**Hollow shaft incremental encoder**

**Who and why**
- Builders of small motors and spindles need speed and position signals for their drives.
- They want a unit that slides over the existing shaft and is set up in minutes.

**Signals**
- 1,024 pulses a turn on two channels, 90° apart within 45° electrical, plus one index pulse. The drive's counter fixes these.
- Supply 12 to 24 V DC, at most 80 mA.
- The counter has pull-ups: each output pulls its line low, sinking up to 25 mA.
- Speed up to 4,000 rpm, both ways.

**What it fits**
- Machine shaft 8 mm, h7, which may run right through the encoder.
- The shaft wanders up to 0.08 mm sideways and 0.15 mm endways.
- Machine face: two M3 threads, opposite each other on a 46 mm circle. Their screws, with 5.6 mm heads, go in from behind with the encoder in place.
- At least 15° of adjustment to set the index.
- Some customers will hold the encoder with hardware of their own instead of ours. It bolts to the encoder's front: three M3 threads, evenly spaced on a 30 mm circle.
- A guard stands 45 mm from the machine face. Encoder and cable stay in front of it.
- 2 m of screened cable, 4.5 mm across.

**Loads and surroundings**
- 15 N radial and 8 N axial on the shaft, at the point where it grips.
- 25 N pull on the cable.
- Starting torque at most 0.01 N m.
- At most 140 g without cable, as it hangs on the shaft.
- 0 to 60 °C, IP50.
- Vibration 10 to 55 Hz, 1 mm peak to peak.

**Business**
- 50,000 a year.
- Factory cost at most €20.

The designer's answer:

**What the brief really asks**

The shaft may run right through, so nothing can sit on the axis. Bearings, sensor and circuit all have to lie round an 8 mm bore.

The machine's screws set the diameter. A 5.6 mm head on a 46 mm circle comes within 23 − 2.8 = 20.2 mm of the axis, and it has to pass the housing. I make the housing 40 mm across.

I design with some margin: 19.6 N radial, 9.8 N axial, 30 N on the cable, 5,000 rpm and −10 to 70 °C. At 5,000 rpm the signal runs at 5,000 × 1,024 / 60 = 85 kHz. Vibration of 1 mm at 55 Hz gives 0.0005 × (2π × 55)² = 60 m/s². On 0.12 kg that is 7 N, less than the radial load.

**Main choices**

| Question | Chosen | Weighed against it |
|---|---|---|
| Sensing | Light through a 1,024-line disc | Magnetised ring: with 2 mm periods at the same 11.6 mm radius it has 36 a turn. Each must be divided by 28, and 45° of a pulse is then 1/227 of a period, beside a motor's stray field. |
| Holding the housing still | Thin spring bracket | Rigid flange: preloaded bearings would have to absorb 0.08 mm of shaft wander every turn. |
| Bearings | Both in one bore of the body | One at each end: the rear seat would be in a cover that slides on with 0.075 mm a side, so the disc would tilt. |
| Grip on the shaft | Two set screws in the nose | Split clamp hub: the front bearing slides on over the nose, so a hub wider than 15 mm must be a separate piece. |
| Cover | Deep-drawn steel | Turned cup: about 4 of 32 cm³ of bar would remain. The cost aim rules that out. |

**Bearings that keep a 0.2 mm gap**

Size 6802 (15 × 24 × 5) leaves room for the shaft wall inside and the 30 mm circle of M3 threads outside. The wall between thread and bearing seat is 15 − 1.5 − 12.01 = 1.49 mm.

The bearings' centres lie 6.2 mm apart, and the set screws 7.3 mm ahead of the front one. At 19.6 N the front bearing carries 19.6 × 13.5 / 6.2 = 43 N, which is little against this size's static rating of over 1,000 N.

The rear bearing locates the shaft. Its outer ring lies between a lip in the body and a retaining ring. A wave washer spreads the outer rings with about 20 N, twice my axial load, so the play stays out.

All four rings are bonded. A light press fit in aluminium would loosen: 24 × 11×10⁻⁶ × 40 K = 0.011 mm on warming to 60 °C.

**Reading lines 0.036 mm wide**

At 11.6 mm radius the pitch is 2π × 11.6 / 1,024 = 0.071 mm, half of it clear. A slit mask with the same pitch lies under the disc, with a photodiode array below it. Light that strays 3° shifts 0.2 × tan 3° = 0.010 mm across the gap, under a third of a line. At 0.4 mm it would shift more than half a line.

The mask has four fields of 14 slits, a quarter pitch apart in phase. Opposite phases lie crosswise about the beam's centre, so a small shift of disc or mask hardly moves A against B. Five unevenly spaced slits give the index: all line up once a turn, and at most one at any other angle.

No machined edge is true enough to place these patterns. Disc and mask get 0.2 mm of play a side, are set under a microscope and bonded elastically, since brass and aluminium grow more than glass.

**A spring that holds against twist**

At 0.01 N m of drag each wing holds only 0.01 / 0.046 = 0.22 N. The bracket is 0.2 mm stainless strip, with two 4 mm legs to a wing. Their folds flex endways and along the wings. The pads lie 7.5 mm ahead of the body and the nose reaches 6.5 mm, which leaves 1 mm to the machine face. The curved slots give 19° of adjustment.

**Gripping the shaft**

An M3 screw tightened to 0.15 N m presses with roughly 0.15 / (0.2 × 0.003) = 250 N. At a friction of 0.1, two of them hold 2 × 250 × 0.1 × 0.004 = 0.2 N m, far more than the 0.01 N m of drag. The 3.5 mm nose wall lets a 3 mm screw sit below the surface.

**Dust without rubbing seals**

Rubbing lips would use up the torque allowance. The bearings have non-contact seals. At the rear the cover overlaps a step in the shaft, which then runs 13.5 mm in a close sleeve with 0.25 to 0.37 mm of gap. The moulding that holds the LED forms this sleeve and also caps the disc.

**Cable out of the side**

The encoder ends 39.5 mm from the machine face. The 5.5 mm left before the guard can't take a bend in a 4.5 mm cable, so it leaves sideways. A ferrule with a 7 mm flange is crimped on the jacket behind the cover's 6.3 mm hole, with the grommet between.

**Pieces and processes at 50,000 a year**

| Piece | Material | Process | What it asks of the shape |
|---|---|---|---|
| Body | aluminium 6061-T6 | turned, milled, tapped | one bore for both bearings; drill depth under threads |
| Hollow shaft | brass C360 | turned, reamed, tapped | bore, journal and shoulder in one chucking |
| Spring bracket | stainless 301 | progressive die | bend radii of at least 0.8, four thicknesses; relief slots |
| Cover | steel DC01 | deep-drawn, pierced, plated, painted | 3.5 mm outer bottom radius; side holes after drawing |
| Code disc, slit mask | soda-lime glass | metal film patterned by photoresist | plain outlines that locate nothing |
| LED holder | PBT-GF30 | injection moulded | walls of 0.8 to 1 mm, 0.5° draft |
| Grommet | rubber NBR | moulded round a core pin | parting along its axis |
| Boards | FR4 | etched and placed in panels | room for screws and shaft |
| Label | PET | steel-rule die | round corners |

A brass body would weigh 10 cm³ × 8.5 = 85 g against 27 g, and put the encoder near 180 g. Casting the body would save little, as the seat, lip and groove need turning anyway.

**Bought**

Bearings, retaining rings, wave washer, screws and washers, LED, photodiode array, pin header, ferrule and cable. The main board's other circuit parts are still to be chosen.

**Order of assembly**

1. Bond the rear bearing on the shaft, and this unit into the body from the front.
2. Add the bore ring, wave washer, front bearing and shaft ring. The compound cures under preload.
3. Screw down the sensor board; align and bond the mask, then the disc.
4. Add the holder and the main board with its LED. Three M2 × 12 screws clamp both.
5. Fit the grommet in the cover; thread, crimp and solder the cable, then trim the signals.
6. Slide on the cover, drawing the cable back; fit its screws and the label.
7. Start the set screws and fit the bracket.

**Check against the brief**

| Target | Verdict |
|---|---|
| 1,024 pulses and one index | met by the patterns |
| Phase within 45° | to be tested, after trimming |
| Supply at most 80 mA | to be tested; 20 to 25 mA expected |
| Each output sinks 25 mA | to be tested |
| 4,000 rpm | to be tested at 85 kHz |
| 8 mm shaft, right through | met: 8 H7 over the full length |
| Shaft wander and float | to be tested |
| M3 screws from behind | to be tested: at nominal sizes they pass the cover by 0.2 mm and the label by 0.1 mm, which tolerances can use up; these must be summed before release, and the label cut clear of the heads' path |
| 15° of adjustment | met: 19° |
| Three M3 on a 30 mm circle | met; they are free once the bracket is off |
| 45 mm to the guard | met: 39.5 mm, cable sideways |
| 2 m of screened cable | met |
| 15 N radial, 8 N axial | met for the bearings: 33 N on the front one, rated for over 1,000 N, and preload exceeds the axial load; the bracket under these loads is to be tested |
| 25 N cable pull | to be tested |
| Starting torque 0.01 N m | to be tested |
| 140 g | met: 120 g |
| 0 to 60 °C | to be tested; 0.6 W over 0.0053 m² at 10 W/m²K adds about 11 K |
| IP50, vibration | to be tested; screws have thread lock or spring washers |
| €20 | not costed; the drawn cover, stamped bracket and moulded holder serve it, but quotes for all pieces have to be added up before release |

**Weak spots**
- A sideways push across the wings bends the legs just as twist does. The bracket can't be stiff in one and soft in the other, so wander in that direction loads the bearings more. How much is still open, and must be worked out from the legs' stiffness; above 15 N, the legs must be made softer.
- The ferrule's flange overlaps the cover's hole by only 0.35 mm a side, through rubber. If it slips through in the pull test, the flange must grow.
- The array's cells must match the mask's fields. This has to be confirmed with its supplier.
- Bonded bearings and glass can't be serviced. A failed encoder is exchanged.

design.py (build123d, millimetres) builds the pieces and their assembly, and ends with product, the parts list, where each made piece names the folder of its shop programs. Its other words: bodies: what moves as one, the first standing still; joins: how the copies of a body hold; joints: a tree, each at 0 in the pose drawn; after: joints that move first; flexible: thin and springy; cables: drawn only; order: each copy with the way it comes from, and how far; show: about six seconds of the product at work; stands: false if it is held, hung or bolted down; mounted: what a wall, door or bench holds; comes_out: pulls right out; along: threaded on before the wire is fixed; part_of: the larger machine; yearly: how many are made in a year; spec: the ratings, loads, sizes and flows of such a product; harnesses: wires and cables with their ends, holds and runs, cut to length; tolerances: datums, sizes and fits that matter, by piece.

FILE: design.py
"""Hollow shaft incremental encoder: 40 mm frame, 8 mm bore, 1024 pulses, NPN outputs A, B and Z.

Pieces are drawn on the encoder's axis: z = 0 is the body's front face, +z points to the rear, +x to the optics.
"""
from math import cos, radians, sin

from build123d import *


# Housing
HOUSING_D, HOUSING_L = 40, 32
FLANGE_L, FLANGE_CHAMFER, LEAD_IN = 6, 0.5, 0.3
COVER_R, COVER_Z = 3.5, FLANGE_L + 0.2
COVER_T = 1
STEP_D = HOUSING_D - 2 * COVER_T - 0.15
BODY_L = 13
COVER_SCREW_Z, COVER_HEAD_D, COVER_SINK_D = 9.5, 3.8, 4.4  # ISO 7046 M2 in an ISO 15065 countersink
COVER_SCREW_L, COVER_HOLE_D = 5, 2.8
COVER_SCREW_ANGLES = (0, 120, 240)
LABEL_ARC, LABEL_W, LABEL_T, LABEL_R, LABEL_Z, LABEL_ANGLE = 100, 18, 0.1, 1, 17, 58

# Tapped holes in the body: thread, pitch, depth
FIXING_TAP, BOARD_TAP, COVER_TAP = (3, 0.5, 5.5), (2, 0.4, 4.2), (2, 0.4, 4.7)

# Bearings, ISO 15 size 6802, back to back; all rings slide on with retaining compound. The rear one lies between the body's lip
# and the bore ring. The wave washer spreads the outer rings, the shaft ring takes its thrust, and the compound cures under that preload.
BEARING_BORE, BEARING_D, BEARING_W, INNER_RING_D = 15, 24, 5, 17.2
JOURNAL_D, SEAT_D, LIP_D = BEARING_BORE - 0.02, BEARING_D + 0.02, 21.5
SHAFT_RING_Z, SHAFT_RING_D = 0.3, 17.1
SHAFT_RING_T, SHAFT_GROOVE_D, SHAFT_GROOVE_W = 1, 14.3, 1.1  # a DIN 471 groove
BORE_RING_T, BORE_RING_BORE, BORE_GROOVE_D, BORE_GROOVE_W = 0.5, 21.7, 25, 0.6
WAVE_H, WAVE_T, WAVE_D, WAVE_BORE = 0.7, 0.3, 23.6, 21
FRONT_Z = SHAFT_RING_Z + SHAFT_RING_T
BORE_RING_Z = FRONT_Z + BEARING_W + WAVE_H
BORE_GROOVE_Z = BORE_RING_Z - (BORE_GROOVE_W - BORE_RING_T) / 2
REAR_Z = BORE_RING_Z + BORE_RING_T
LIP_Z = REAR_Z + BEARING_W

# Shaft
BORE_D = 8  # ISO 286 H7, for the machine's shaft
NOSE_D, NOSE_L, NOSE_CHAMFER = BEARING_BORE - 0.05, 6.5, 0.5
SET_SCREW_Z, SET_SCREW_L, SET_SCREW_ANGLES, SET_SINK_D = -3.5, 3, (135, 225), 3.5
SET_SCREW_R = BORE_D / 2 + 0.1 + SET_SCREW_L
COLLAR_D, TAIL_D = 17.2, 11

# Rear labyrinth: the cover overlaps a step of the tail, which runs on in the holder's close sleeve
END_D, END_HOLE_D, END_Z = 10, 10.6, HOUSING_L - COVER_T - 0.5
SLEEVE_BORE, SLEEVE_D = TAIL_D + 0.5, 13.3

# Optics: within the LED's 3 degrees, a gap of 0.25 still leaves 80% of the contrast
LINES = 1024
OPTIC_R, FIELD_H, INDEX_H, GUARD = 11.6, 0.6, 0.4, 0.5  # the six windows lie a guard band apart
OUTER_FIELD = (OPTIC_R + GUARD / 2, OPTIC_R + GUARD / 2 + FIELD_H)
INDEX_TRACK = (OUTER_FIELD[1] + GUARD, OUTER_FIELD[1] + GUARD + INDEX_H)
INNER_FIELD, REFERENCE_TRACK = ((2 * OPTIC_R - b, 2 * OPTIC_R - a) for a, b in (OUTER_FIELD, INDEX_TRACK))
TRACK = (INNER_FIELD[0] - 0.1, OUTER_FIELD[1] + 0.1)
RING_D, RING_Z, MASK_Z = 28.6, 15.3, 15  # the body's raised ring centres the holder and seats the mask
MASK_L, MASK_W, MASK_T, MASK_R, MASK_PLAY = 11, 4.4, 0.5, 4, 0.2  # the pocket leaves room to align the mask
AIR_GAP, DISC_D, DISC_BORE, DISC_T = 0.2, 27.6, TAIL_D + 0.4, 0.7
DISC_Z = MASK_Z + MASK_T + AIR_GAP
FILM = 0.01  # the metal film round the clear lines, twenty times its true thickness
ARRAY_W, ARRAY_H = 5, 0.9  # each cell reaches 0.2 past its window; the leads lie along the track
LED_D, LED_H, LED_FLANGE_D, LED_PITCH, LED_HOLE_D, LED_LOOP = 4.7, 4.5, 5.4, 2.54, 0.9, 4.2  # a TO-46 can

# Boards and holder
BOARD_D, BOARD_HOLE_D, POST_R, SENSOR_SCREW_R, M2_CLEAR = 37.4, SLEEVE_D + 0.5, 16.4, 16.6, 2.2
POST_ANGLES, SENSOR_SCREW_ANGLES = (60, 180, 300), (-29, 29)
SENSOR_T, SENSOR_HALF, TONGUE_W, TONGUE_X = 0.8, 39, 6.4, 9.1
CHANNEL_W, RELIEF_W, RELIEF_X, RELIEF_DEPTH, RELIEF_R = TONGUE_W + 0.4, 11.4, 14.8, 1.2, 1.6
LINK_X, LINK_PINS, LINK_PITCH, LINK_HOLE_D = 16.8, 8, 1.27, 0.65
BOARD_Z, BOARD_T, NOTCH_X, NOTCH_W = 20.5, 1, 15.5, 9.5
PAD_R, PAD_ANGLES, PAD_HOLE_D = 17.2, (208, 216, 224, 232, 240, 200), 0.9  # the cable's solder holes, outside the holder
HOLDER_WALL, HOLDER_BORE, DECK_Z, POST_D, DRAFT = 1, RING_D + 0.2, 17, 4.2, 0.5

# Spring bracket
WING_ANGLE = 75
STRIP_T, BEND_R, HUMP_R = 0.2, 0.8, 1.4
PLATE_D, PLATE_BORE, PLATE_FLAT = 38, 18, 12
FIXING_D, FIXING_HOLE_D = 30, 3.4
WING_W, LEG_W, SLIT_W, SLIT_X, SPAN, CORNER_R = 18, 4, 1, 11, 57, 1.5
RISE_X, FALL_X, RISER_X = 12.4, 15.7, 18.9
HUMP_H, VALLEY_H, PAD_H, WINDOW_H, WINDOW_SAG = 4.2, 1, 7.5, 4, 0.7
ROOT_X = RISE_X - BEND_R - STRIP_T / 2
TONGUE_R = RISER_X - 0.7  # the tongues end short of the risers
SLOT_CIRCLE, SLOT_W, SLOT_ARC = 46, 4, 19  # for the machine's M3 screws
WASHER_T, LOCK_WASHER_T = 0.5, 0.7
FIXING_ANGLES = [WING_ANGLE + a for a in (0, 120, 240)]
WING_LINE = [(x, h - STRIP_T / 2) for x, h in (
    (SLIT_X, STRIP_T), (RISE_X, STRIP_T), (RISE_X, HUMP_H), (FALL_X, HUMP_H),
    (FALL_X, VALLEY_H), (RISER_X, VALLEY_H), (RISER_X, PAD_H), (SPAN / 2, PAD_H))]
WING_RADII = [BEND_R, HUMP_R, HUMP_R, BEND_R, BEND_R, BEND_R]

# Cable entry
CABLE_D, CABLE_Z, CABLE_ANGLE, CABLE_END = 4.5, 24.5, 145, 44
GROMMET_D, GROMMET_TIP_D, GROMMET_L = 7.6, 6.4, 4.5
GROMMET_HOLE_D, GROMMET_HEAD_D, GROMMET_IN, GROMMET_LIP_D = 6.3, 9, 16, 5.6
GROMMET_NECK_D, GROMMET_BORE = GROMMET_HOLE_D + 0.2, CABLE_D - 0.3  # cover and cable squeeze the neck by a fifth
CRIMP_AT, CRIMP_L, CRIMP_BORE, CRIMP_FLANGE_D, CRIMP_T = 17.5, 3, CABLE_D - 0.7, 7, 0.4

ROLL, AXIS_H = 42, 24.4

UP = (Align.CENTER, Align.CENTER, Align.MIN)
DOWN = (Align.CENTER, Align.CENTER, Align.MAX)


def polar(r, angle):
    return r * cos(radians(angle)), r * sin(radians(angle))


def radial(r, angle, z):
    """A place whose z points away from the axis, and whose x points to the rear."""
    return Plane((*polar(r, angle), z), x_dir=(0, 0, 1), z_dir=(*polar(1, angle), 0)).location


def window(radii, pitches, width=0.5):
    """Corners of a clear line in the film; its place and width are in line pitches."""
    a, b = ((pitches + side * width / 2) * 360 / LINES for side in (-1, 1))
    return [polar(radii[0], a), polar(radii[1], a), polar(radii[1], b), polar(radii[0], b)]


POSTS = [polar(POST_R, a) for a in POST_ANGLES]
PADS = [polar(PAD_R, a) for a in PAD_ANGLES]
SENSOR_SCREWS = [polar(SENSOR_SCREW_R, a) for a in SENSOR_SCREW_ANGLES]
FIXINGS = [polar(FIXING_D / 2, a) for a in FIXING_ANGLES]

# The index slits are spaced so that all line up once a turn, and one at most at any other angle.
INDEX_WINDOWS = [window(INDEX_TRACK, n, 1) for n in (-11, -9, -3, 7, 11)]
DISC_WINDOWS = [window(TRACK, n) for n in range(LINES)] + INDEX_WINDOWS
# Four fields of fourteen slits, a quarter pitch apart in phase: A, B, not A, not B.
# Each pair lies crosswise about the beam's axis, so that a shift of mask or disc leaves the phase between A and B alone.
FIELDS = ((OUTER_FIELD, 4), (OUTER_FIELD, -16.75), (INNER_FIELD, -17.5), (INNER_FIELD, 4.75))
MASK_WINDOWS = [window(radii, first + n) for radii, first in FIELDS for n in range(14)]
MASK_WINDOWS += INDEX_WINDOWS + [window(REFERENCE_TRACK, 0, 4)]


def make_shaft():
    with BuildPart() as shaft:
        for d, start, end in ((NOSE_D, -NOSE_L, SHAFT_RING_Z), (JOURNAL_D, SHAFT_RING_Z, LIP_Z), (COLLAR_D, LIP_Z, DISC_Z),
                              (TAIL_D, DISC_Z, END_Z), (END_D, END_Z, HOUSING_L)):
            with Locations((0, 0, start)):
                Cylinder(d / 2, end - start, align=UP)
        Hole(BORE_D / 2)
        mouth, rim = shaft.faces().sort_by(Axis.Z)[0].edges().sort_by(SortBy.RADIUS)
        chamfer(rim, NOSE_CHAMFER)
        ends = shaft.faces().sort_by(Axis.Z)
        chamfer([ends[0].edges().sort_by(SortBy.RADIUS)[0], *ends[-1].edges()], LEAD_IN)
        with BuildSketch(Plane.XY.offset(SHAFT_RING_Z)):
            Circle(COLLAR_D / 2)
            Circle(SHAFT_GROOVE_D / 2, mode=Mode.SUBTRACT)
        extrude(amount=SHAFT_GROOVE_W, mode=Mode.SUBTRACT)
        with Locations(*[radial(NOSE_D / 2, a, SET_SCREW_Z) * Rot(0, 0, 90) for a in SET_SCREW_ANGLES]):
            CounterSinkHole(3 / 2, SET_SINK_D / 2, 4.5, 90)  # M3
    return shaft.part


def mask_outline(play=0):
    """Its two round corners keep the mask inside the body's ring."""
    with BuildSketch() as outline:
        with Locations((OPTIC_R, 0)):
            Rectangle(MASK_W + 2 * play, MASK_L + 2 * play)
        fillet(outline.vertices().group_by(Axis.X)[-1], MASK_R + play)
    return outline.sketch


def make_body():
    pocket = Pos(0, 0, MASK_Z) * mask_outline(MASK_PLAY)
    with BuildPart() as body:
        Cylinder(HOUSING_D / 2, FLANGE_L, align=UP)
        chamfer(body.edges().sort_by(Axis.Z)[0], FLANGE_CHAMFER)
        Cylinder(STEP_D / 2, BODY_L, align=UP)
        chamfer(body.edges().sort_by(Axis.Z)[-1], LEAD_IN)
        Cylinder(RING_D / 2, RING_Z, align=UP)
        Hole(LIP_D / 2)
        Cylinder(SEAT_D / 2, LIP_Z, align=UP, mode=Mode.SUBTRACT)
        with Locations((0, 0, BORE_GROOVE_Z)):
            Cylinder(BORE_GROOVE_D / 2, BORE_GROOVE_W, align=UP, mode=Mode.SUBTRACT)
        chamfer(body.faces().sort_by(Axis.Z)[0].edges().sort_by(SortBy.RADIUS)[0], LEAD_IN)
        with BuildSketch(Plane.XY.offset(BODY_L)), Locations((OPTIC_R, 0)):  # channel for the sensor board
            Rectangle(8, CHANNEL_W)
        extrude(amount=RING_Z - BODY_L, mode=Mode.SUBTRACT)
        extrude(pocket, MASK_T, mode=Mode.SUBTRACT)
        with BuildSketch(Plane.XY.offset(BODY_L)), Locations((RELIEF_X, 0)):  # relief under the link's pins
            RectangleRounded(8, RELIEF_W, RELIEF_R, align=(Align.MIN, Align.CENTER))
        extrude(amount=-RELIEF_DEPTH, mode=Mode.SUBTRACT)
        cover_holes = [radial(STEP_D / 2, a, COVER_SCREW_Z) for a in COVER_SCREW_ANGLES]
        for (d, pitch, depth), places in ((FIXING_TAP, [Pos(p) * Rot(180, 0, 0) for p in FIXINGS]),
                                          (BOARD_TAP, [Pos(*p, BODY_L) for p in POSTS + SENSOR_SCREWS]),
                                          (COVER_TAP, cover_holes)):
            with Locations(*places):
                Cylinder(d / 2, depth, align=DOWN, mode=Mode.SUBTRACT)
                Cylinder((d - pitch) / 2, depth + 1.6 * pitch, align=DOWN, mode=Mode.SUBTRACT)
        with Locations(*cover_holes):  # countersinks that clear the screws' heads
            Cone(COVER_HOLE_D / 2 - 1, COVER_HOLE_D / 2 + 1, 2, rotation=(0, 0, 90), mode=Mode.SUBTRACT)
    return body.part


def make_ring(bore, d, height):
    with BuildPart() as ring:
        Cylinder(d / 2, height, align=UP)
        Hole(bore / 2)
    return ring.part


def plate_outline():
    """The bracket's flat ring, up to the roots of its four legs."""
    tongue = WING_W - 2 * (LEG_W + SLIT_W)
    with BuildSketch() as plate:
        Rectangle(2 * PLATE_FLAT, PLATE_D + 1)
        Circle(PLATE_D / 2, mode=Mode.INTERSECT)
        with BuildSketch():
            Rectangle(PLATE_D, tongue)
            Circle(TONGUE_R, mode=Mode.INTERSECT)
        fillet([v for v in plate.vertices() if Vector(v).length > TONGUE_R - 0.1 and abs(v.Y) > 1], CORNER_R)
        with GridLocations(2 * SLIT_X + 3, tongue + SLIT_W, 2, 2):
            SlotOverall(3, SLIT_W, mode=Mode.SUBTRACT)
        with GridLocations(2 * SLIT_X + 3, WING_W + SLIT_W / 2, 2, 2):  # outer bend reliefs
            SlotOverall(3, SLIT_W / 2, mode=Mode.SUBTRACT)
        with GridLocations(2 * ROOT_X + 3, WING_W - LEG_W, 2, 2):
            Rectangle(3, LEG_W, mode=Mode.SUBTRACT)
    return plate.sketch


def pad_outline():
    """A wing seen along the axis, with its curved slot."""
    with BuildSketch() as pad:
        Rectangle(SPAN, WING_W, align=(Align.MIN, Align.CENTER))
        Circle(SPAN / 2, mode=Mode.INTERSECT)
        fillet([v for v in pad.vertices() if v.X > RISER_X and abs(v.Y) > 1], CORNER_R)
        with BuildLine(mode=Mode.PRIVATE) as arc:
            CenterArc((0, 0), SLOT_CIRCLE / 2, -SLOT_ARC / 2, SLOT_ARC)
        SlotArc(arc.wire(), SLOT_W, mode=Mode.SUBTRACT)
    return pad.sketch


def wing_section():
    """A wing seen from the side: hump, valley, riser and pad."""
    with BuildSketch(Plane.XZ) as section:
        with BuildLine():
            FilletPolyline(*WING_LINE, radius=[r + STRIP_T / 2 for r in WING_RADII])
            offset(amount=STRIP_T / 2)
        make_face()
    return section.sketch


def make_bracket():
    """Lies on z = 0, with the wings rising to +z."""
    plate, pad, section, half = plate_outline(), pad_outline(), wing_section(), WING_W / 2 - LEG_W
    with BuildPart() as bracket:
        extrude(section, WING_W / 2, both=True)
        extrude(pad, PAD_H, mode=Mode.INTERSECT)
        Box(FALL_X + RISER_X, 2 * half, PAD_H, align=UP, mode=Mode.SUBTRACT)  # leaves two legs
        with BuildSketch(Plane.YZ):  # the window's arched end in the riser
            with BuildLine():
                Polyline((-half, WINDOW_H), (-half, 0), (half, 0), (half, WINDOW_H))
                ThreePointArc((half, WINDOW_H), (0, WINDOW_H - WINDOW_SAG), (-half, WINDOW_H))
            make_face()
            fillet(vertices().group_by(Axis.Y)[-1], SLIT_W / 2)
        extrude(amount=SPAN / 2, mode=Mode.SUBTRACT)
        mirror(about=Plane.YZ)
        extrude(plate, STRIP_T)
        Hole(PLATE_BORE / 2)
        with PolarLocations(FIXING_D / 2, 6):
            Hole(FIXING_HOLE_D / 2)
    return bracket.part


def make_cup(inset, start=COVER_Z):
    """The cover's outer form, or its inner one a wall further in."""
    with BuildPart() as cup:
        with Locations((0, 0, start)):
            Cylinder(HOUSING_D / 2 - inset, HOUSING_L - inset - start, align=UP)
        fillet(cup.edges().sort_by(Axis.Z)[-1], COVER_R - inset)
    return cup.part


def make_cover():
    outside, inside = make_cup(0), make_cup(COVER_T)
    with BuildPart() as cover:
        add(outside)
        add(inside, mode=Mode.SUBTRACT)
        Hole(END_HOLE_D / 2)
        with Locations(radial(HOUSING_D / 2, CABLE_ANGLE, CABLE_Z)):
            Hole(GROMMET_HOLE_D / 2, 3)
        with Locations(*[radial(HOUSING_D / 2, a, COVER_SCREW_Z) for a in COVER_SCREW_ANGLES]):
            CounterSinkHole(COVER_HOLE_D / 2, COVER_SINK_D / 2, 3, 90)
    return cover.part


def make_label():
    with BuildPart() as label:
        with BuildSketch(Plane.XZ), Locations((HOUSING_D / 2, 0)):
            Rectangle(LABEL_T, LABEL_W, align=(Align.MIN, Align.CENTER))
        revolve(axis=Axis.Z, revolution_arc=LABEL_ARC)
        fillet(label.edges().sort_by(SortBy.LENGTH)[:4], LABEL_R)
    return label.part


def make_grommet():
    """As moulded, along z from the encoder's axis. Its groove follows the cover's curve, which keeps it from turning;
    a lip in its head closes behind the crimp's flange, so that the cable can't be pushed in."""
    r, lip = HOUSING_D / 2, CRIMP_AT - CRIMP_T
    with BuildPart() as grommet:
        with BuildSketch(Plane.XZ):
            Polygon((0, GROMMET_IN), (GROMMET_HEAD_D / 2, GROMMET_IN), (GROMMET_HEAD_D / 2, r - 0.8), (GROMMET_D / 2, r - 0.8),
                    (GROMMET_D / 2, r + 1), (GROMMET_TIP_D / 2, r + GROMMET_L), (0, r + GROMMET_L), align=None)
        revolve(axis=Axis.Z)
        fillet(grommet.edges().sort_by(Axis.Z)[-1], LEAD_IN)
        with BuildSketch(Plane.YZ):
            Circle(r)
            Circle(r - COVER_T, mode=Mode.SUBTRACT)
        extrude(amount=GROMMET_D, both=True, mode=Mode.SUBTRACT)
        with Locations((0, 0, GROMMET_IN)):
            Cylinder(GROMMET_NECK_D / 2, r + 1 - GROMMET_IN, align=UP)
        Hole(GROMMET_BORE / 2, HOUSING_D)
        with BuildSketch(Plane.XZ):
            Polygon((0, GROMMET_IN), (CRIMP_FLANGE_D / 2, GROMMET_IN), (GROMMET_LIP_D / 2, lip - LEAD_IN), (GROMMET_LIP_D / 2, lip),
                    (CRIMP_FLANGE_D / 2, lip), (CRIMP_FLANGE_D / 2, CRIMP_AT), (0, CRIMP_AT), align=None)
        revolve(axis=Axis.Z, mode=Mode.SUBTRACT)
    return grommet.part


def make_disc():
    with BuildPart() as disc:
        Cylinder(DISC_D / 2, DISC_T, align=UP)
        Hole(DISC_BORE / 2)
        with BuildSketch():  # clear band for the index's reference diode
            Circle(REFERENCE_TRACK[1])
            Circle(REFERENCE_TRACK[0], mode=Mode.SUBTRACT)
        extrude(amount=FILM, mode=Mode.SUBTRACT)
        extrude([Face(Wire.make_polygon(w)) for w in DISC_WINDOWS], FILM, mode=Mode.SUBTRACT, clean=False)
    return disc.part


def make_mask():
    """Its printed side, z = 0, faces the disc."""
    outline = mask_outline()
    with BuildPart() as mask:
        extrude(outline, -MASK_T)
        extrude([Face(Wire.make_polygon(w)) for w in MASK_WINDOWS], -FILM, mode=Mode.SUBTRACT)
    return mask.part


def make_holder():
    """A dust cap over the disc, with three posts for the main board, a socket for the LED, and a sleeve
    that keeps dust and wires off the shaft; it parts at the deck's top."""
    top, rim = DECK_Z + HOLDER_WALL, HOLDER_BORE / 2 + HOLDER_WALL
    with BuildPart() as holder:
        with BuildSketch(Plane.XY.offset(top)) as deck:
            Circle(rim)
            with Locations(*POSTS):
                Circle(POST_D / 2)
            fillet([v for v in deck.vertices() if abs(Vector(v).length - rim) < 0.01 and abs(v.Y) > 1], 1)
        extrude(amount=BODY_L - top)
        draft(holder.faces().filter_by(GeomType.CYLINDER), Plane.XY.offset(top), -DRAFT)
        with BuildSketch(Plane.XY.offset(top)), Locations(*POSTS):
            Circle(POST_D / 2)
        extrude(amount=BOARD_Z - top, taper=DRAFT)
        with BuildSketch(Plane.XY.offset(top)), Locations((OPTIC_R, 0)):
            Circle(LED_D / 2 + HOLDER_WALL)
        extrude(amount=1.5, taper=DRAFT)
        with BuildSketch(Plane.XY.offset(top)):
            Circle(SLEEVE_D / 2)
        extrude(amount=END_Z - top, taper=DRAFT)
        with BuildSketch(Plane.XY.offset(BODY_L)):
            Circle(HOLDER_BORE / 2)
        extrude(amount=DECK_Z - BODY_L, taper=DRAFT, mode=Mode.SUBTRACT)
        socket_root = holder.faces().filter_by(Plane.XY).filter_by_position(Axis.Z, top - 0.1, top + 0.1)[0].inner_wires().edges()
        fillet([*holder.edges().filter_by_position(Axis.Z, DECK_Z - 0.1, DECK_Z + 0.1), *socket_root], 0.3)
        with Locations((0, 0, BODY_L)):  # lead-in for the body's ring
            Cone(HOLDER_BORE / 2 + 0.2, HOLDER_BORE / 2 - 0.2, 0.8, align=UP, mode=Mode.SUBTRACT)
        with BuildSketch(Plane.XY.offset(BODY_L)):  # bridges the sensor board
            Polygon((0, 0), polar(30, -SENSOR_HALF - 1), polar(30, SENSOR_HALF + 1), align=None)
        extrude(amount=SENSOR_T + 0.2, mode=Mode.SUBTRACT)
        with BuildSketch(Plane.XY.offset(BODY_L)):  # notches, which that board's screws and link close
            with Locations(*[Rot(0, 0, a) * Pos(rim, 0) for a in SENSOR_SCREW_ANGLES]):
                Rectangle(3, 3.8)
            with Locations((rim, 0)):
                Rectangle(4, CHANNEL_W)
        extrude(amount=2.6, mode=Mode.SUBTRACT)
        with BuildSketch(Plane.XY.offset(END_Z)):
            Circle(SLEEVE_BORE / 2)
        extrude(amount=BODY_L - END_Z, taper=-DRAFT, mode=Mode.SUBTRACT)
        with Locations(*POSTS):
            Hole(M2_CLEAR / 2, HOUSING_L)
        with Locations((OPTIC_R, 0, top + 1.5)):
            CounterSinkHole(LED_D / 2 + 0.05, LED_D / 2 + LEAD_IN, counter_sink_angle=60)
    return holder.part


def sensor_outline():
    with BuildSketch() as outline:
        Circle(BOARD_D / 2)
        Circle(RING_D / 2 + 0.25, mode=Mode.SUBTRACT)
        Polygon((0, 0), polar(30, -SENSOR_HALF), polar(30, SENSOR_HALF), align=None, mode=Mode.INTERSECT)
        with Locations((TONGUE_X, 0)):
            Rectangle(LINK_X - TONGUE_X, TONGUE_W, align=(Align.MIN, Align.CENTER))
        fillet([v for v in outline.vertices() if abs(v.Y) > 1], 0.6)
    return outline.sketch


def make_sensor_board():
    outline = sensor_outline()
    with BuildPart() as board:
        extrude(outline, SENSOR_T)
        with Locations(*SENSOR_SCREWS):
            Hole(M2_CLEAR / 2)
        with Locations((LINK_X, 0)), GridLocations(0, LINK_PITCH, 1, LINK_PINS):
            Hole(LINK_HOLE_D / 2)
    return board.part


def main_outline():
    with BuildSketch() as outline:
        Circle(BOARD_D / 2)
        Circle(BOARD_HOLE_D / 2, mode=Mode.SUBTRACT)
        with Locations((OPTIC_R, 0)):  # the LED hangs through by its flange
            Circle(LED_D / 2 + 0.15, mode=Mode.SUBTRACT)
        with PolarLocations(NOTCH_X, 1, CABLE_ANGLE):  # notch for the grommet's head
            RectangleRounded(5, NOTCH_W, 1, align=(Align.MIN, Align.CENTER), mode=Mode.SUBTRACT)
    return outline.sketch


def make_main_board():
    outline = main_outline()
    with BuildPart() as board:
        extrude(outline, BOARD_T)
        with Locations(*POSTS):
            Hole(M2_CLEAR / 2)
        with Locations((LINK_X, 0)), GridLocations(0, LINK_PITCH, 1, LINK_PINS):
            Hole(LINK_HOLE_D / 2)
        with Locations((OPTIC_R, LED_LOOP)), GridLocations(LED_PITCH, 0, 2, 1):
            Hole(LED_HOLE_D / 2)
        with Locations(*PADS):
            Hole(PAD_HOLE_D / 2)
    return board.part


# Bought parts

def make_outer_ring():
    """With its two dark non-contact seals, which lie a little below its faces."""
    with BuildPart() as ring:
        Cylinder(BEARING_D / 2, BEARING_W, align=UP)
        Hole(LIP_D / 2)
        with Locations((0, 0, BEARING_W / 2)):
            Cylinder(LIP_D / 2, BEARING_W - 0.6)
        Hole(INNER_RING_D / 2 + 0.05)
    return ring.part


def make_split_ring(bore, d, height, gap):
    with BuildPart() as ring:
        Cylinder(d / 2, height, align=UP)
        Hole(bore / 2)
        Box(d, gap, height, align=(Align.MIN, Align.CENTER, Align.MIN), mode=Mode.SUBTRACT)
    return ring.part


def make_wave_washer():
    """Three waves, with the crests drawn into the two faces that they press on."""
    rise, bite = (WAVE_H - WAVE_T) / 2, 0.1
    rims = [Edge.make_spline([(*polar(d / 2, a), rise + (rise + bite) * cos(radians(3 * a))) for a in range(0, 360, 15)], periodic=True)
            for d in (WAVE_BORE, WAVE_D)]
    with BuildPart() as washer:
        add(Solid.extrude(Face.make_surface_from_curves(*rims), (0, 0, WAVE_T)))
    return washer.part


def cross_recess(d):
    with BuildPart() as recess:
        Box(d * 1.2, d / 4, d, align=DOWN)
        Box(d / 4, d * 1.2, d, align=DOWN)
        Box(d / 2, d / 2, d, rotation=(0, 0, 45), align=DOWN)
        Cone(d / 6, d * 0.58, d * 0.55, align=DOWN, mode=Mode.INTERSECT)
    return recess.part


def make_pan_screw(d, length, head_d, head_h):
    recess = Pos(0, 0, head_h) * cross_recess(d)
    with BuildPart() as screw:
        Cylinder(head_d / 2, head_h, align=UP)
        fillet(screw.edges().sort_by(Axis.Z)[-1], head_h / 2)
        Cylinder(d / 2, length, align=DOWN)
        add(recess, mode=Mode.SUBTRACT)
    return screw.part


def make_cover_screw():
    d = COVER_TAP[0]
    recess = cross_recess(d)
    with BuildPart() as screw:
        Cone(d / 2, COVER_SINK_D / 2, (COVER_SINK_D - d) / 2, align=DOWN)
        Cylinder(COVER_HEAD_D / 2, COVER_SCREW_L, align=DOWN, mode=Mode.INTERSECT)
        Cylinder(d / 2, COVER_SCREW_L, align=DOWN)
        add(recess, mode=Mode.SUBTRACT)
    return screw.part


def make_set_screw():
    with BuildPart() as screw:
        Cylinder(3 / 2, SET_SCREW_L, align=DOWN)
        chamfer(screw.edges().sort_by(Axis.Z)[0], 0.35)
        with BuildSketch():
            RegularPolygon(1.5 / 2, 6, major_radius=False)
        extrude(amount=-1.2, mode=Mode.SUBTRACT)
    return screw.part


def make_led():
    """Its flange lies on z = 0 and it shines toward -z; the leads are looped back into the board."""
    flange, lead, lens = 0.4, 0.45, 1.2
    with BuildPart() as led:
        Cylinder(LED_D / 2 - 0.2, LED_H, align=DOWN)
        fillet(led.edges().sort_by(Axis.Z)[0], lens)
        Cylinder(LED_D / 2, LED_H - lens, align=DOWN)
        Cylinder(LED_FLANGE_D / 2, flange, align=UP)
        with BuildSketch(Plane.YZ.offset(-LED_PITCH / 2), Plane.YZ.offset(LED_PITCH / 2)):
            with BuildLine():
                FilletPolyline((0, flange), (0, 4), (LED_LOOP, 4), (LED_LOOP, -BOARD_T - lead), radius=1)
                offset(amount=lead / 2)
            make_face()
        extrude(amount=lead / 2, both=True)
    return led.part


def make_array():
    with BuildPart() as array:
        Box(ARRAY_W, ARRAY_W, ARRAY_H, align=UP)
    return array.part


def make_link():
    """Its insulator stands on z = 0."""
    tail = 0.5
    with BuildPart() as link:
        Box(2.1, LINK_PINS * LINK_PITCH, 2.5, align=UP)
        with Locations((0, 0, -SENSOR_T - tail)), GridLocations(0, LINK_PITCH, 1, LINK_PINS):
            Box(0.4, 0.4, BOARD_Z + BOARD_T - BODY_L + 3 * tail, align=UP)
    return link.part


def make_crimp():
    """A flanged ferrule, as closed into the jacket; the flange is wider than the cover's hole."""
    with BuildPart() as crimp:
        Cylinder(CRIMP_FLANGE_D / 2, CRIMP_T, align=DOWN)
        Cylinder(CRIMP_BORE / 2 + CRIMP_T, CRIMP_L, align=DOWN)
        Hole(CRIMP_BORE / 2)
    return crimp.part


POSE = Pos(0, 0, AXIS_H) * Rot(-90, 0, 0) * Rot(0, 0, -WING_ANGLE - ROLL)


def at(r, angle, z):
    return list((POSE * Pos(*polar(r, angle), z)).position)


def way(angle):
    return list(Vector(at(1, angle, 0)) - Vector(at(0, 0, 0)))


if __name__ == "__main__":
    inner_ring, outer_ring = make_ring(BEARING_BORE, INNER_RING_D, BEARING_W), make_outer_ring()
    shaft_ring = make_split_ring(SHAFT_GROOVE_D, SHAFT_RING_D, SHAFT_RING_T, 0.3)
    washer, lock_washer = make_ring(3.2, 6, WASHER_T), make_split_ring(3.1, 5.6, LOCK_WASHER_T, 0.3)
    bracket_screw = make_pan_screw(3, 6, 5.6, 2.4)
    sensor_screw, board_screw = make_pan_screw(2, 4, 4, 1.6), make_pan_screw(2, 12, 4, 1.6)
    cover_screw, set_screw, board_washer = make_cover_screw(), make_set_screw(), make_split_ring(2.1, 4.4, WASHER_T, 0.3)
    fixings = [POSE * Pos(*p, -STRIP_T) * Rot(180, 0, 0) for p in FIXINGS]
    assembly = Compound(children=[
        POSE * make_body(),  # Body-1
        POSE * make_shaft(),  # Hollow shaft-1
        *[POSE * Pos(0, 0, z) * inner_ring for z in (FRONT_Z, REAR_Z)],  # Bearing inner ring
        *[POSE * Pos(0, 0, z) * outer_ring for z in (FRONT_Z, REAR_Z)],  # Bearing outer ring
        POSE * Pos(0, 0, SHAFT_RING_Z) * Rot(0, 0, WING_ANGLE + 180) * shaft_ring,  # Shaft retaining ring-1
        POSE * Pos(0, 0, BORE_RING_Z) * Rot(0, 0, 180) * make_split_ring(BORE_RING_BORE, BORE_GROOVE_D, BORE_RING_T, 3),  # Bore retaining ring-1
        POSE * Pos(0, 0, BORE_RING_Z - WAVE_H) * make_wave_washer(),  # Wave washer-1
        *[POSE * radial(SET_SCREW_R, a, SET_SCREW_Z) * set_screw for a in SET_SCREW_ANGLES],  # Set screw, thread lock
        POSE * Pos(0, 0, BODY_L) * make_sensor_board(),  # Sensor board-1
        POSE * Pos(OPTIC_R, 0, BODY_L + SENSOR_T) * make_array(),
        POSE * Pos(LINK_X, 0, BODY_L + SENSOR_T) * make_link(),  # Board link-1
        *[POSE * Pos(*p, BODY_L + SENSOR_T) * sensor_screw for p in SENSOR_SCREWS],  # Sensor screw, thread lock
        POSE * Pos(0, 0, MASK_Z + MASK_T) * make_mask(),  # Slit mask-1
        POSE * Pos(0, 0, DISC_Z) * make_disc(),  # Code disc-1
        POSE * make_holder(),  # LED holder-1
        POSE * Pos(OPTIC_R, 0, BOARD_Z + BOARD_T) * make_led(),  # Infrared LED-1
        POSE * Pos(0, 0, BOARD_Z) * make_main_board(),  # Main board-1
        *[POSE * Pos(*p, BOARD_Z + BOARD_T) * board_washer for p in POSTS],  # Board lock washer
        *[POSE * Pos(*p, BOARD_Z + BOARD_T + WASHER_T) * board_screw for p in POSTS],  # Board screw
        POSE * make_cover(),  # Cover-1
        POSE * radial(0, CABLE_ANGLE, CABLE_Z) * make_grommet(),  # Grommet-1
        POSE * radial(CRIMP_AT, CABLE_ANGLE, CABLE_Z) * make_crimp(),  # Cable crimp-1
        *[POSE * radial(HOUSING_D / 2, a, COVER_SCREW_Z) * cover_screw for a in COVER_SCREW_ANGLES],  # Cover screw, thread lock
        POSE * Pos(0, 0, LABEL_Z) * Rot(0, 0, LABEL_ANGLE - LABEL_ARC / 2) * make_label(),  # Label-1
        POSE * Rot(0, 0, WING_ANGLE) * Rot(180, 0, 0) * make_bracket(),  # Spring bracket-1
        *[place * washer for place in fixings],  # Flat washer
        *[place * Pos(0, 0, WASHER_T) * lock_washer for place in fixings],  # Lock washer
        *[place * Pos(0, 0, WASHER_T + LOCK_WASHER_T) * bracket_screw for place in fixings],  # Bracket screw
    ])

FRONT, REAR = [0, -1, 0], [0, 1, 0]
CORES = (("VIN", "brown", 0.08), ("GND", "blue", 0.17), ("A_OUT", "black", 0.03),
         ("B_OUT", "white", 0.03), ("Z_OUT", "orange", 0.03), ("SHIELD", "grey", 0))  # the last is the screen's sleeved tail


def copies(name, count):
    return [f"{name}-{n + 1}" for n in range(count)]


product = {
    "name": "Hollow shaft incremental rotary encoder",
    "yearly": 50000,
    "pieces": {
        "Body": {"folder": "body", "material": "aluminium 6061-T6", "finish": "aluminium"},
        "Hollow shaft": {"folder": "shaft", "material": "brass C360", "finish": "brass"},
        "Spring bracket": {"folder": "bracket", "material": "stainless spring steel 301", "finish": "stainless steel", "flexible": True},
        "Cover": {"folder": "cover", "material": "steel DC01", "finish": "black paint"},
        "Label": {"folder": "label", "material": "PET", "finish": "#d3d6e4 plastic"},
        "Grommet": {"folder": "grommet", "material": "rubber NBR", "finish": "black rubber"},
        "Code disc": {"folder": "disc", "material": "soda-lime glass", "finish": "clear"},  # opaque between its lines
        "Slit mask": {"folder": "mask", "material": "soda-lime glass", "finish": "clear"},  # opaque between its slits
        "LED holder": {"folder": "holder", "material": "PBT-GF30", "finish": "black plastic"},
        "Sensor board": {"folder": "sensor_board", "material": "FR4", "finish": "green plastic"},
        "Main board": {"folder": "main_board", "material": "FR4", "finish": "green plastic"},
        "Bearing inner ring": {"bought": "BEARING 6802"},
        "Bearing outer ring": {"bought": "BEARING 6802", "finish": "blackened steel"},
        "Shaft retaining ring": {"bought": "two-turn spiral retaining ring for 15 shafts, 1 thick", "material": "stainless spring steel 301",
                                 "finish": "stainless steel", "flexible": True},
        "Bore retaining ring": {"bought": "single-turn spiral retaining ring for 24 bores, 0.5 thick", "material": "spring steel",
                                "finish": "blackened steel", "flexible": True},
        "Wave washer": {"bought": "bearing preload wave washer 21 x 23.6 x 0.3, free height 1.5", "material": "spring steel",
                        "finish": "blackened steel", "flexible": True},  # 20 N, twice the rated axial load
        "Set screw, thread lock": {"bought": "ISO4026 M3x3"},  # 0.15 N m
        "Bracket screw": {"bought": "ISO7045 M3x6", "finish": "nickel"},
        "Flat washer": {"bought": "small washer M3 to ISO 7092", "material": "steel", "finish": "nickel"},
        "Lock washer": {"bought": "split lock washer M3", "material": "spring steel", "finish": "nickel"},
        "Sensor screw, thread lock": {"bought": "ISO7045 M2x4"},
        "Board screw": {"bought": "ISO7045 M2x12"},  # 0.05 N m, as it clamps the holder's posts
        "Board lock washer": {"bought": "split lock washer M2", "material": "spring steel", "finish": "nickel"},
        "Cover screw, thread lock": {
            "bought": "countersunk cross-recess screw M2x5 to ISO 7046", "material": "steel", "finish": "blackened steel",
            "threads": [{"male": True, "d": 2, "pitch": 0.4, "from": [0, 0, -1.2], "to": [0, 0, -COVER_SCREW_L]}]},
        "Infrared LED": {"bought": "collimated point-source infrared LED for encoders, TO-46 lens can, 850 nm, "
                                   "beam 4.3 wide within 3 degrees, 1.5 V 20 mA", "material": "steel", "finish": "nickel", "grams": 0.3},
        "Photodiode array": {"bought": "six-element photodiode array for encoders, die 4.1 x 3.3, clear DFN-8 5 x 5, 5 V",
                             "material": "epoxy", "finish": "clear", "grams": 0.05},
        "Board link": {"bought": "pin header 1 x 8, 1.27 pitch, brass pins 10 long", "material": "PA6", "finish": "black plastic", "grams": 0.2},
        "Cable crimp": {"bought": "flanged crimp ferrule for 4.5 cable, 3 long", "material": "brass", "finish": "brass"},
    },
    "bodies": {
        "housing": ["Body-1"],
        "rotor": ["Hollow shaft-1", "Code disc-1", "Shaft retaining ring-1", *copies("Bearing inner ring", 2)],
        "set screw 1": ["Set screw, thread lock-1"],
        "set screw 2": ["Set screw, thread lock-2"],
    },
    "joins": [
        *[[ring, "Hollow shaft-1", "glue"] for ring in copies("Bearing inner ring", 2)],
        *[[ring, "Body-1", "glue"] for ring in copies("Bearing outer ring", 2)],
        ["Bore retaining ring-1", "Body-1", "snap"],
        ["Shaft retaining ring-1", "Hollow shaft-1", "snap"],
        ["Code disc-1", "Hollow shaft-1", "glue"],  # centred on the running shaft; an elastic bond, as brass grows more than glass
        ["Slit mask-1", "Body-1", "glue"],  # its slits set true to the shaft's axis under a microscope; an elastic bond too
        ["Label-1", "Cover-1", "glue"],
        ["Grommet-1", "Cover-1", "snap"],
        ["Cable crimp-1", "Grommet-1", "snap"],
        ["Photodiode array-1", "Sensor board-1", "solder"],
        ["Board link-1", "Sensor board-1", "solder"],
        ["Board link-1", "Main board-1", "solder"],
        ["Infrared LED-1", "Main board-1", "solder"],
    ],
    "joints": [
        {"name": "shaft", "type": "hinge", "on": "housing", "moves": "rotor", "at": at(0, 0, BORE_RING_Z), "axis": REAR},
        *[{"name": f"clamp {n}", "type": "screw", "on": "rotor", "moves": f"set screw {n}", "at": at(SET_SCREW_R, a, SET_SCREW_Z),
           "axis": way(a + 180), "pitch": 0.5, "range": [-2160, 450], "comes_out": True}  # only the machine's shaft stops it, at 72
          for n, a in enumerate(SET_SCREW_ANGLES, 1)],
    ],
    "order": [
        {"group": "spindle", "steps": [
            {"put": ["Hollow shaft-1"]},
            {"put": ["Bearing inner ring-2", "Bearing outer ring-2"], "from": FRONT, "travel": 25}]},
        {"group": "sensor", "steps": [
            {"put": ["Sensor board-1"]},
            {"put": ["Photodiode array-1", "Board link-1"], "from": REAR, "travel": 10}]},
        {"group": "electronics", "steps": [
            {"put": ["Main board-1"]},
            {"put": ["Infrared LED-1"], "from": REAR, "travel": 10}]},
        {"group": "cover", "steps": [
            {"put": ["Cover-1"]},
            {"put": ["Grommet-1"], "path": [[8 * v for v in way(CABLE_ANGLE + 180)], [0, -30, 0]]},
            {"put": ["Cable crimp-1"], "path": [[6 * v for v in way(CABLE_ANGLE + 180)], [0, -30, 0]]}]},  # closed on the cable after threading
        {"put": ["Body-1"]},
        {"put": ["@spindle"], "from": FRONT, "travel": 40},
        {"put": ["Bore retaining ring-1"], "from": FRONT, "travel": 20},
        {"put": ["Wave washer-1"], "from": FRONT, "travel": 20},
        {"put": ["Bearing inner ring-1", "Bearing outer ring-1"], "from": FRONT, "travel": 20},
        {"put": ["Shaft retaining ring-1"], "from": FRONT, "travel": 20},
        {"put": ["@sensor"], "from": REAR, "travel": 25},
        {"put": copies("Sensor screw, thread lock", 2), "from": REAR, "travel": 25},
        {"put": ["Slit mask-1"], "from": REAR, "travel": 25},
        {"put": ["Code disc-1"], "from": REAR, "travel": 25},
        {"put": ["LED holder-1"], "from": REAR, "travel": 25},
        {"put": ["@electronics"], "from": REAR, "travel": 25},
        *[{"put": copies(name, 3), "from": REAR, "travel": 25} for name in ("Board lock washer", "Board screw")],
        {"put": ["@cover"], "from": REAR, "travel": 30},
        *[{"put": [f"Cover screw, thread lock-{n}"], "from": way(a), "travel": 10} for n, a in enumerate(COVER_SCREW_ANGLES, 1)],
        {"put": ["Label-1"], "from": way(LABEL_ANGLE), "travel": 15},
        *[{"put": [f"Set screw, thread lock-{n}"], "from": way(a), "travel": 20} for n, a in enumerate(SET_SCREW_ANGLES, 1)],
        {"put": ["Spring bracket-1"], "from": FRONT, "travel": 15},
        *[{"put": copies(name, 3), "from": FRONT, "travel": 15} for name in ("Flat washer", "Lock washer", "Bracket screw")],
    ],
    "harnesses": [{
        "name": "Encoder cable",  # the first length of its 2 m
        "after": "@cover",  # threaded and soldered first, then drawn back through the grommet as the cover goes on
        "ends": {"board": {"board": "Main board-1", "ref": "J1", "out": REAR, "after": "Board screw-1"},
                 "strip": {"on": "Cable crimp-1", "by": "strip", "drawn": "Cable crimp-1", "fitted_in_place": True,
                           "at": at(CRIMP_AT - CRIMP_L - 0.5, CABLE_ANGLE, CABLE_Z), "along": way(CABLE_ANGLE)},
                 "counter": {"by": "open", "at": at(CABLE_END, CABLE_ANGLE, CABLE_Z), "out": way(CABLE_ANGLE + 180)}},
        "runs": [["board", 26, at(10.5, 185, CABLE_Z + 3), "strip", 30, "counter"]],
        "wires": [[net, f"board.{n}", f"strip.{n}", f"AWG24 {colour}", amps] for n, (net, colour, amps) in enumerate(CORES, 1)],
        "cables": [{"kind": "5x0.2 screened cable black", "d": CABLE_D, "from": "counter", "to": "strip",
                    "cores": [[net, str(n), str(n), colour, amps] for n, (net, colour, amps) in enumerate(CORES, 1)]}],
    }],
    "show": [
        {"move": {"clamp 1": -720, "clamp 2": -720}, "seconds": 0.7},
        {"move": {"clamp 1": 72, "clamp 2": 72}, "seconds": 0.8},
        {"move": {"shaft": 720}, "seconds": 3, "steady": True},
        {"move": {"shaft": 360}, "seconds": 1.5},
    ],
    "stands": False,
    "mounted": ["Spring bracket-1"],
    "part_of": "motor or machine spindle",
    "tolerances": {
        "Hollow shaft": {"general": "ISO 2768-fH", "datums": [[COLLAR_D / 2 - 0.5, 0, LIP_Z], [JOURNAL_D / 2, 0, REAR_Z + 2]],
                         "features": [{"at": [BORE_D / 2, 0, REAR_Z], "size": "H7", "position": 0.02, "ra": 0.8},
                                      {"at": [JOURNAL_D / 2, 0, REAR_Z + 2], "size": "js6", "ra": 0.8},
                                      {"at": [NOSE_D / 2, 0, SET_SCREW_Z], "size": "js9"},
                                      {"at": [NOSE_D / 2 - 0.1, 0, SHAFT_RING_Z], "place": 0.05},
                                      {"at": [TAIL_D / 2 + 1, 0, DISC_Z], "place": 0.02}]},
        "Body": {"general": "ISO 2768-mK", "datums": [[LIP_D / 2 + 0.5, 0, LIP_Z], [SEAT_D / 2, 0, REAR_Z + 2]],
                 "features": [{"at": [SEAT_D / 2, 0, REAR_Z + 2], "size": "JS7", "ra": 1.6},
                              {"at": [BORE_GROOVE_D / 2 - 0.2, 0, BORE_GROOVE_Z], "place": 0.03},
                              {"at": [-STEP_D / 2, 0, COVER_SCREW_Z], "size": "js9"},
                              {"at": [-RING_D / 2, 0, BODY_L + 1], "size": "js9"},
                              {"at": [OPTIC_R - 0.5, MASK_L / 2 - 1, MASK_Z], "place": 0.03},
                              *[{"at": [*p, BODY_L - 1], "position": 0.1} for p in SENSOR_SCREWS]]},
    },
    "spec": {
        "size": [None, HOUSING_L + PAD_H, None], "grams": 120, "ip": 50, "rpm": 5000, "celsius": [-10, 70], "ambient": 70,
        "volts": 24, "watts": 0.6,  # runs on 12 to 24 V, and draws about 20 of the 80 mA allowed
        "mates": [["Hollow shaft-1", "bore 8 H7"], ["Spring bracket-1", "PCD 46"], ["Body-1", "PCD 30"]],
        "loads": [{"on": "Hollow shaft-1", "newtons": 19.6, "way": [0, 0, -1], "at": at(0, 0, SET_SCREW_Z)},
                  {"on": "Hollow shaft-1", "newtons": 9.8, "way": REAR, "at": at(0, 0, SET_SCREW_Z)},
                  {"on": "Cable crimp-1", "newtons": 30, "way": way(CABLE_ANGLE)},
                  {"joint": "shaft", "newton_metres": 0.005}],
    },
}
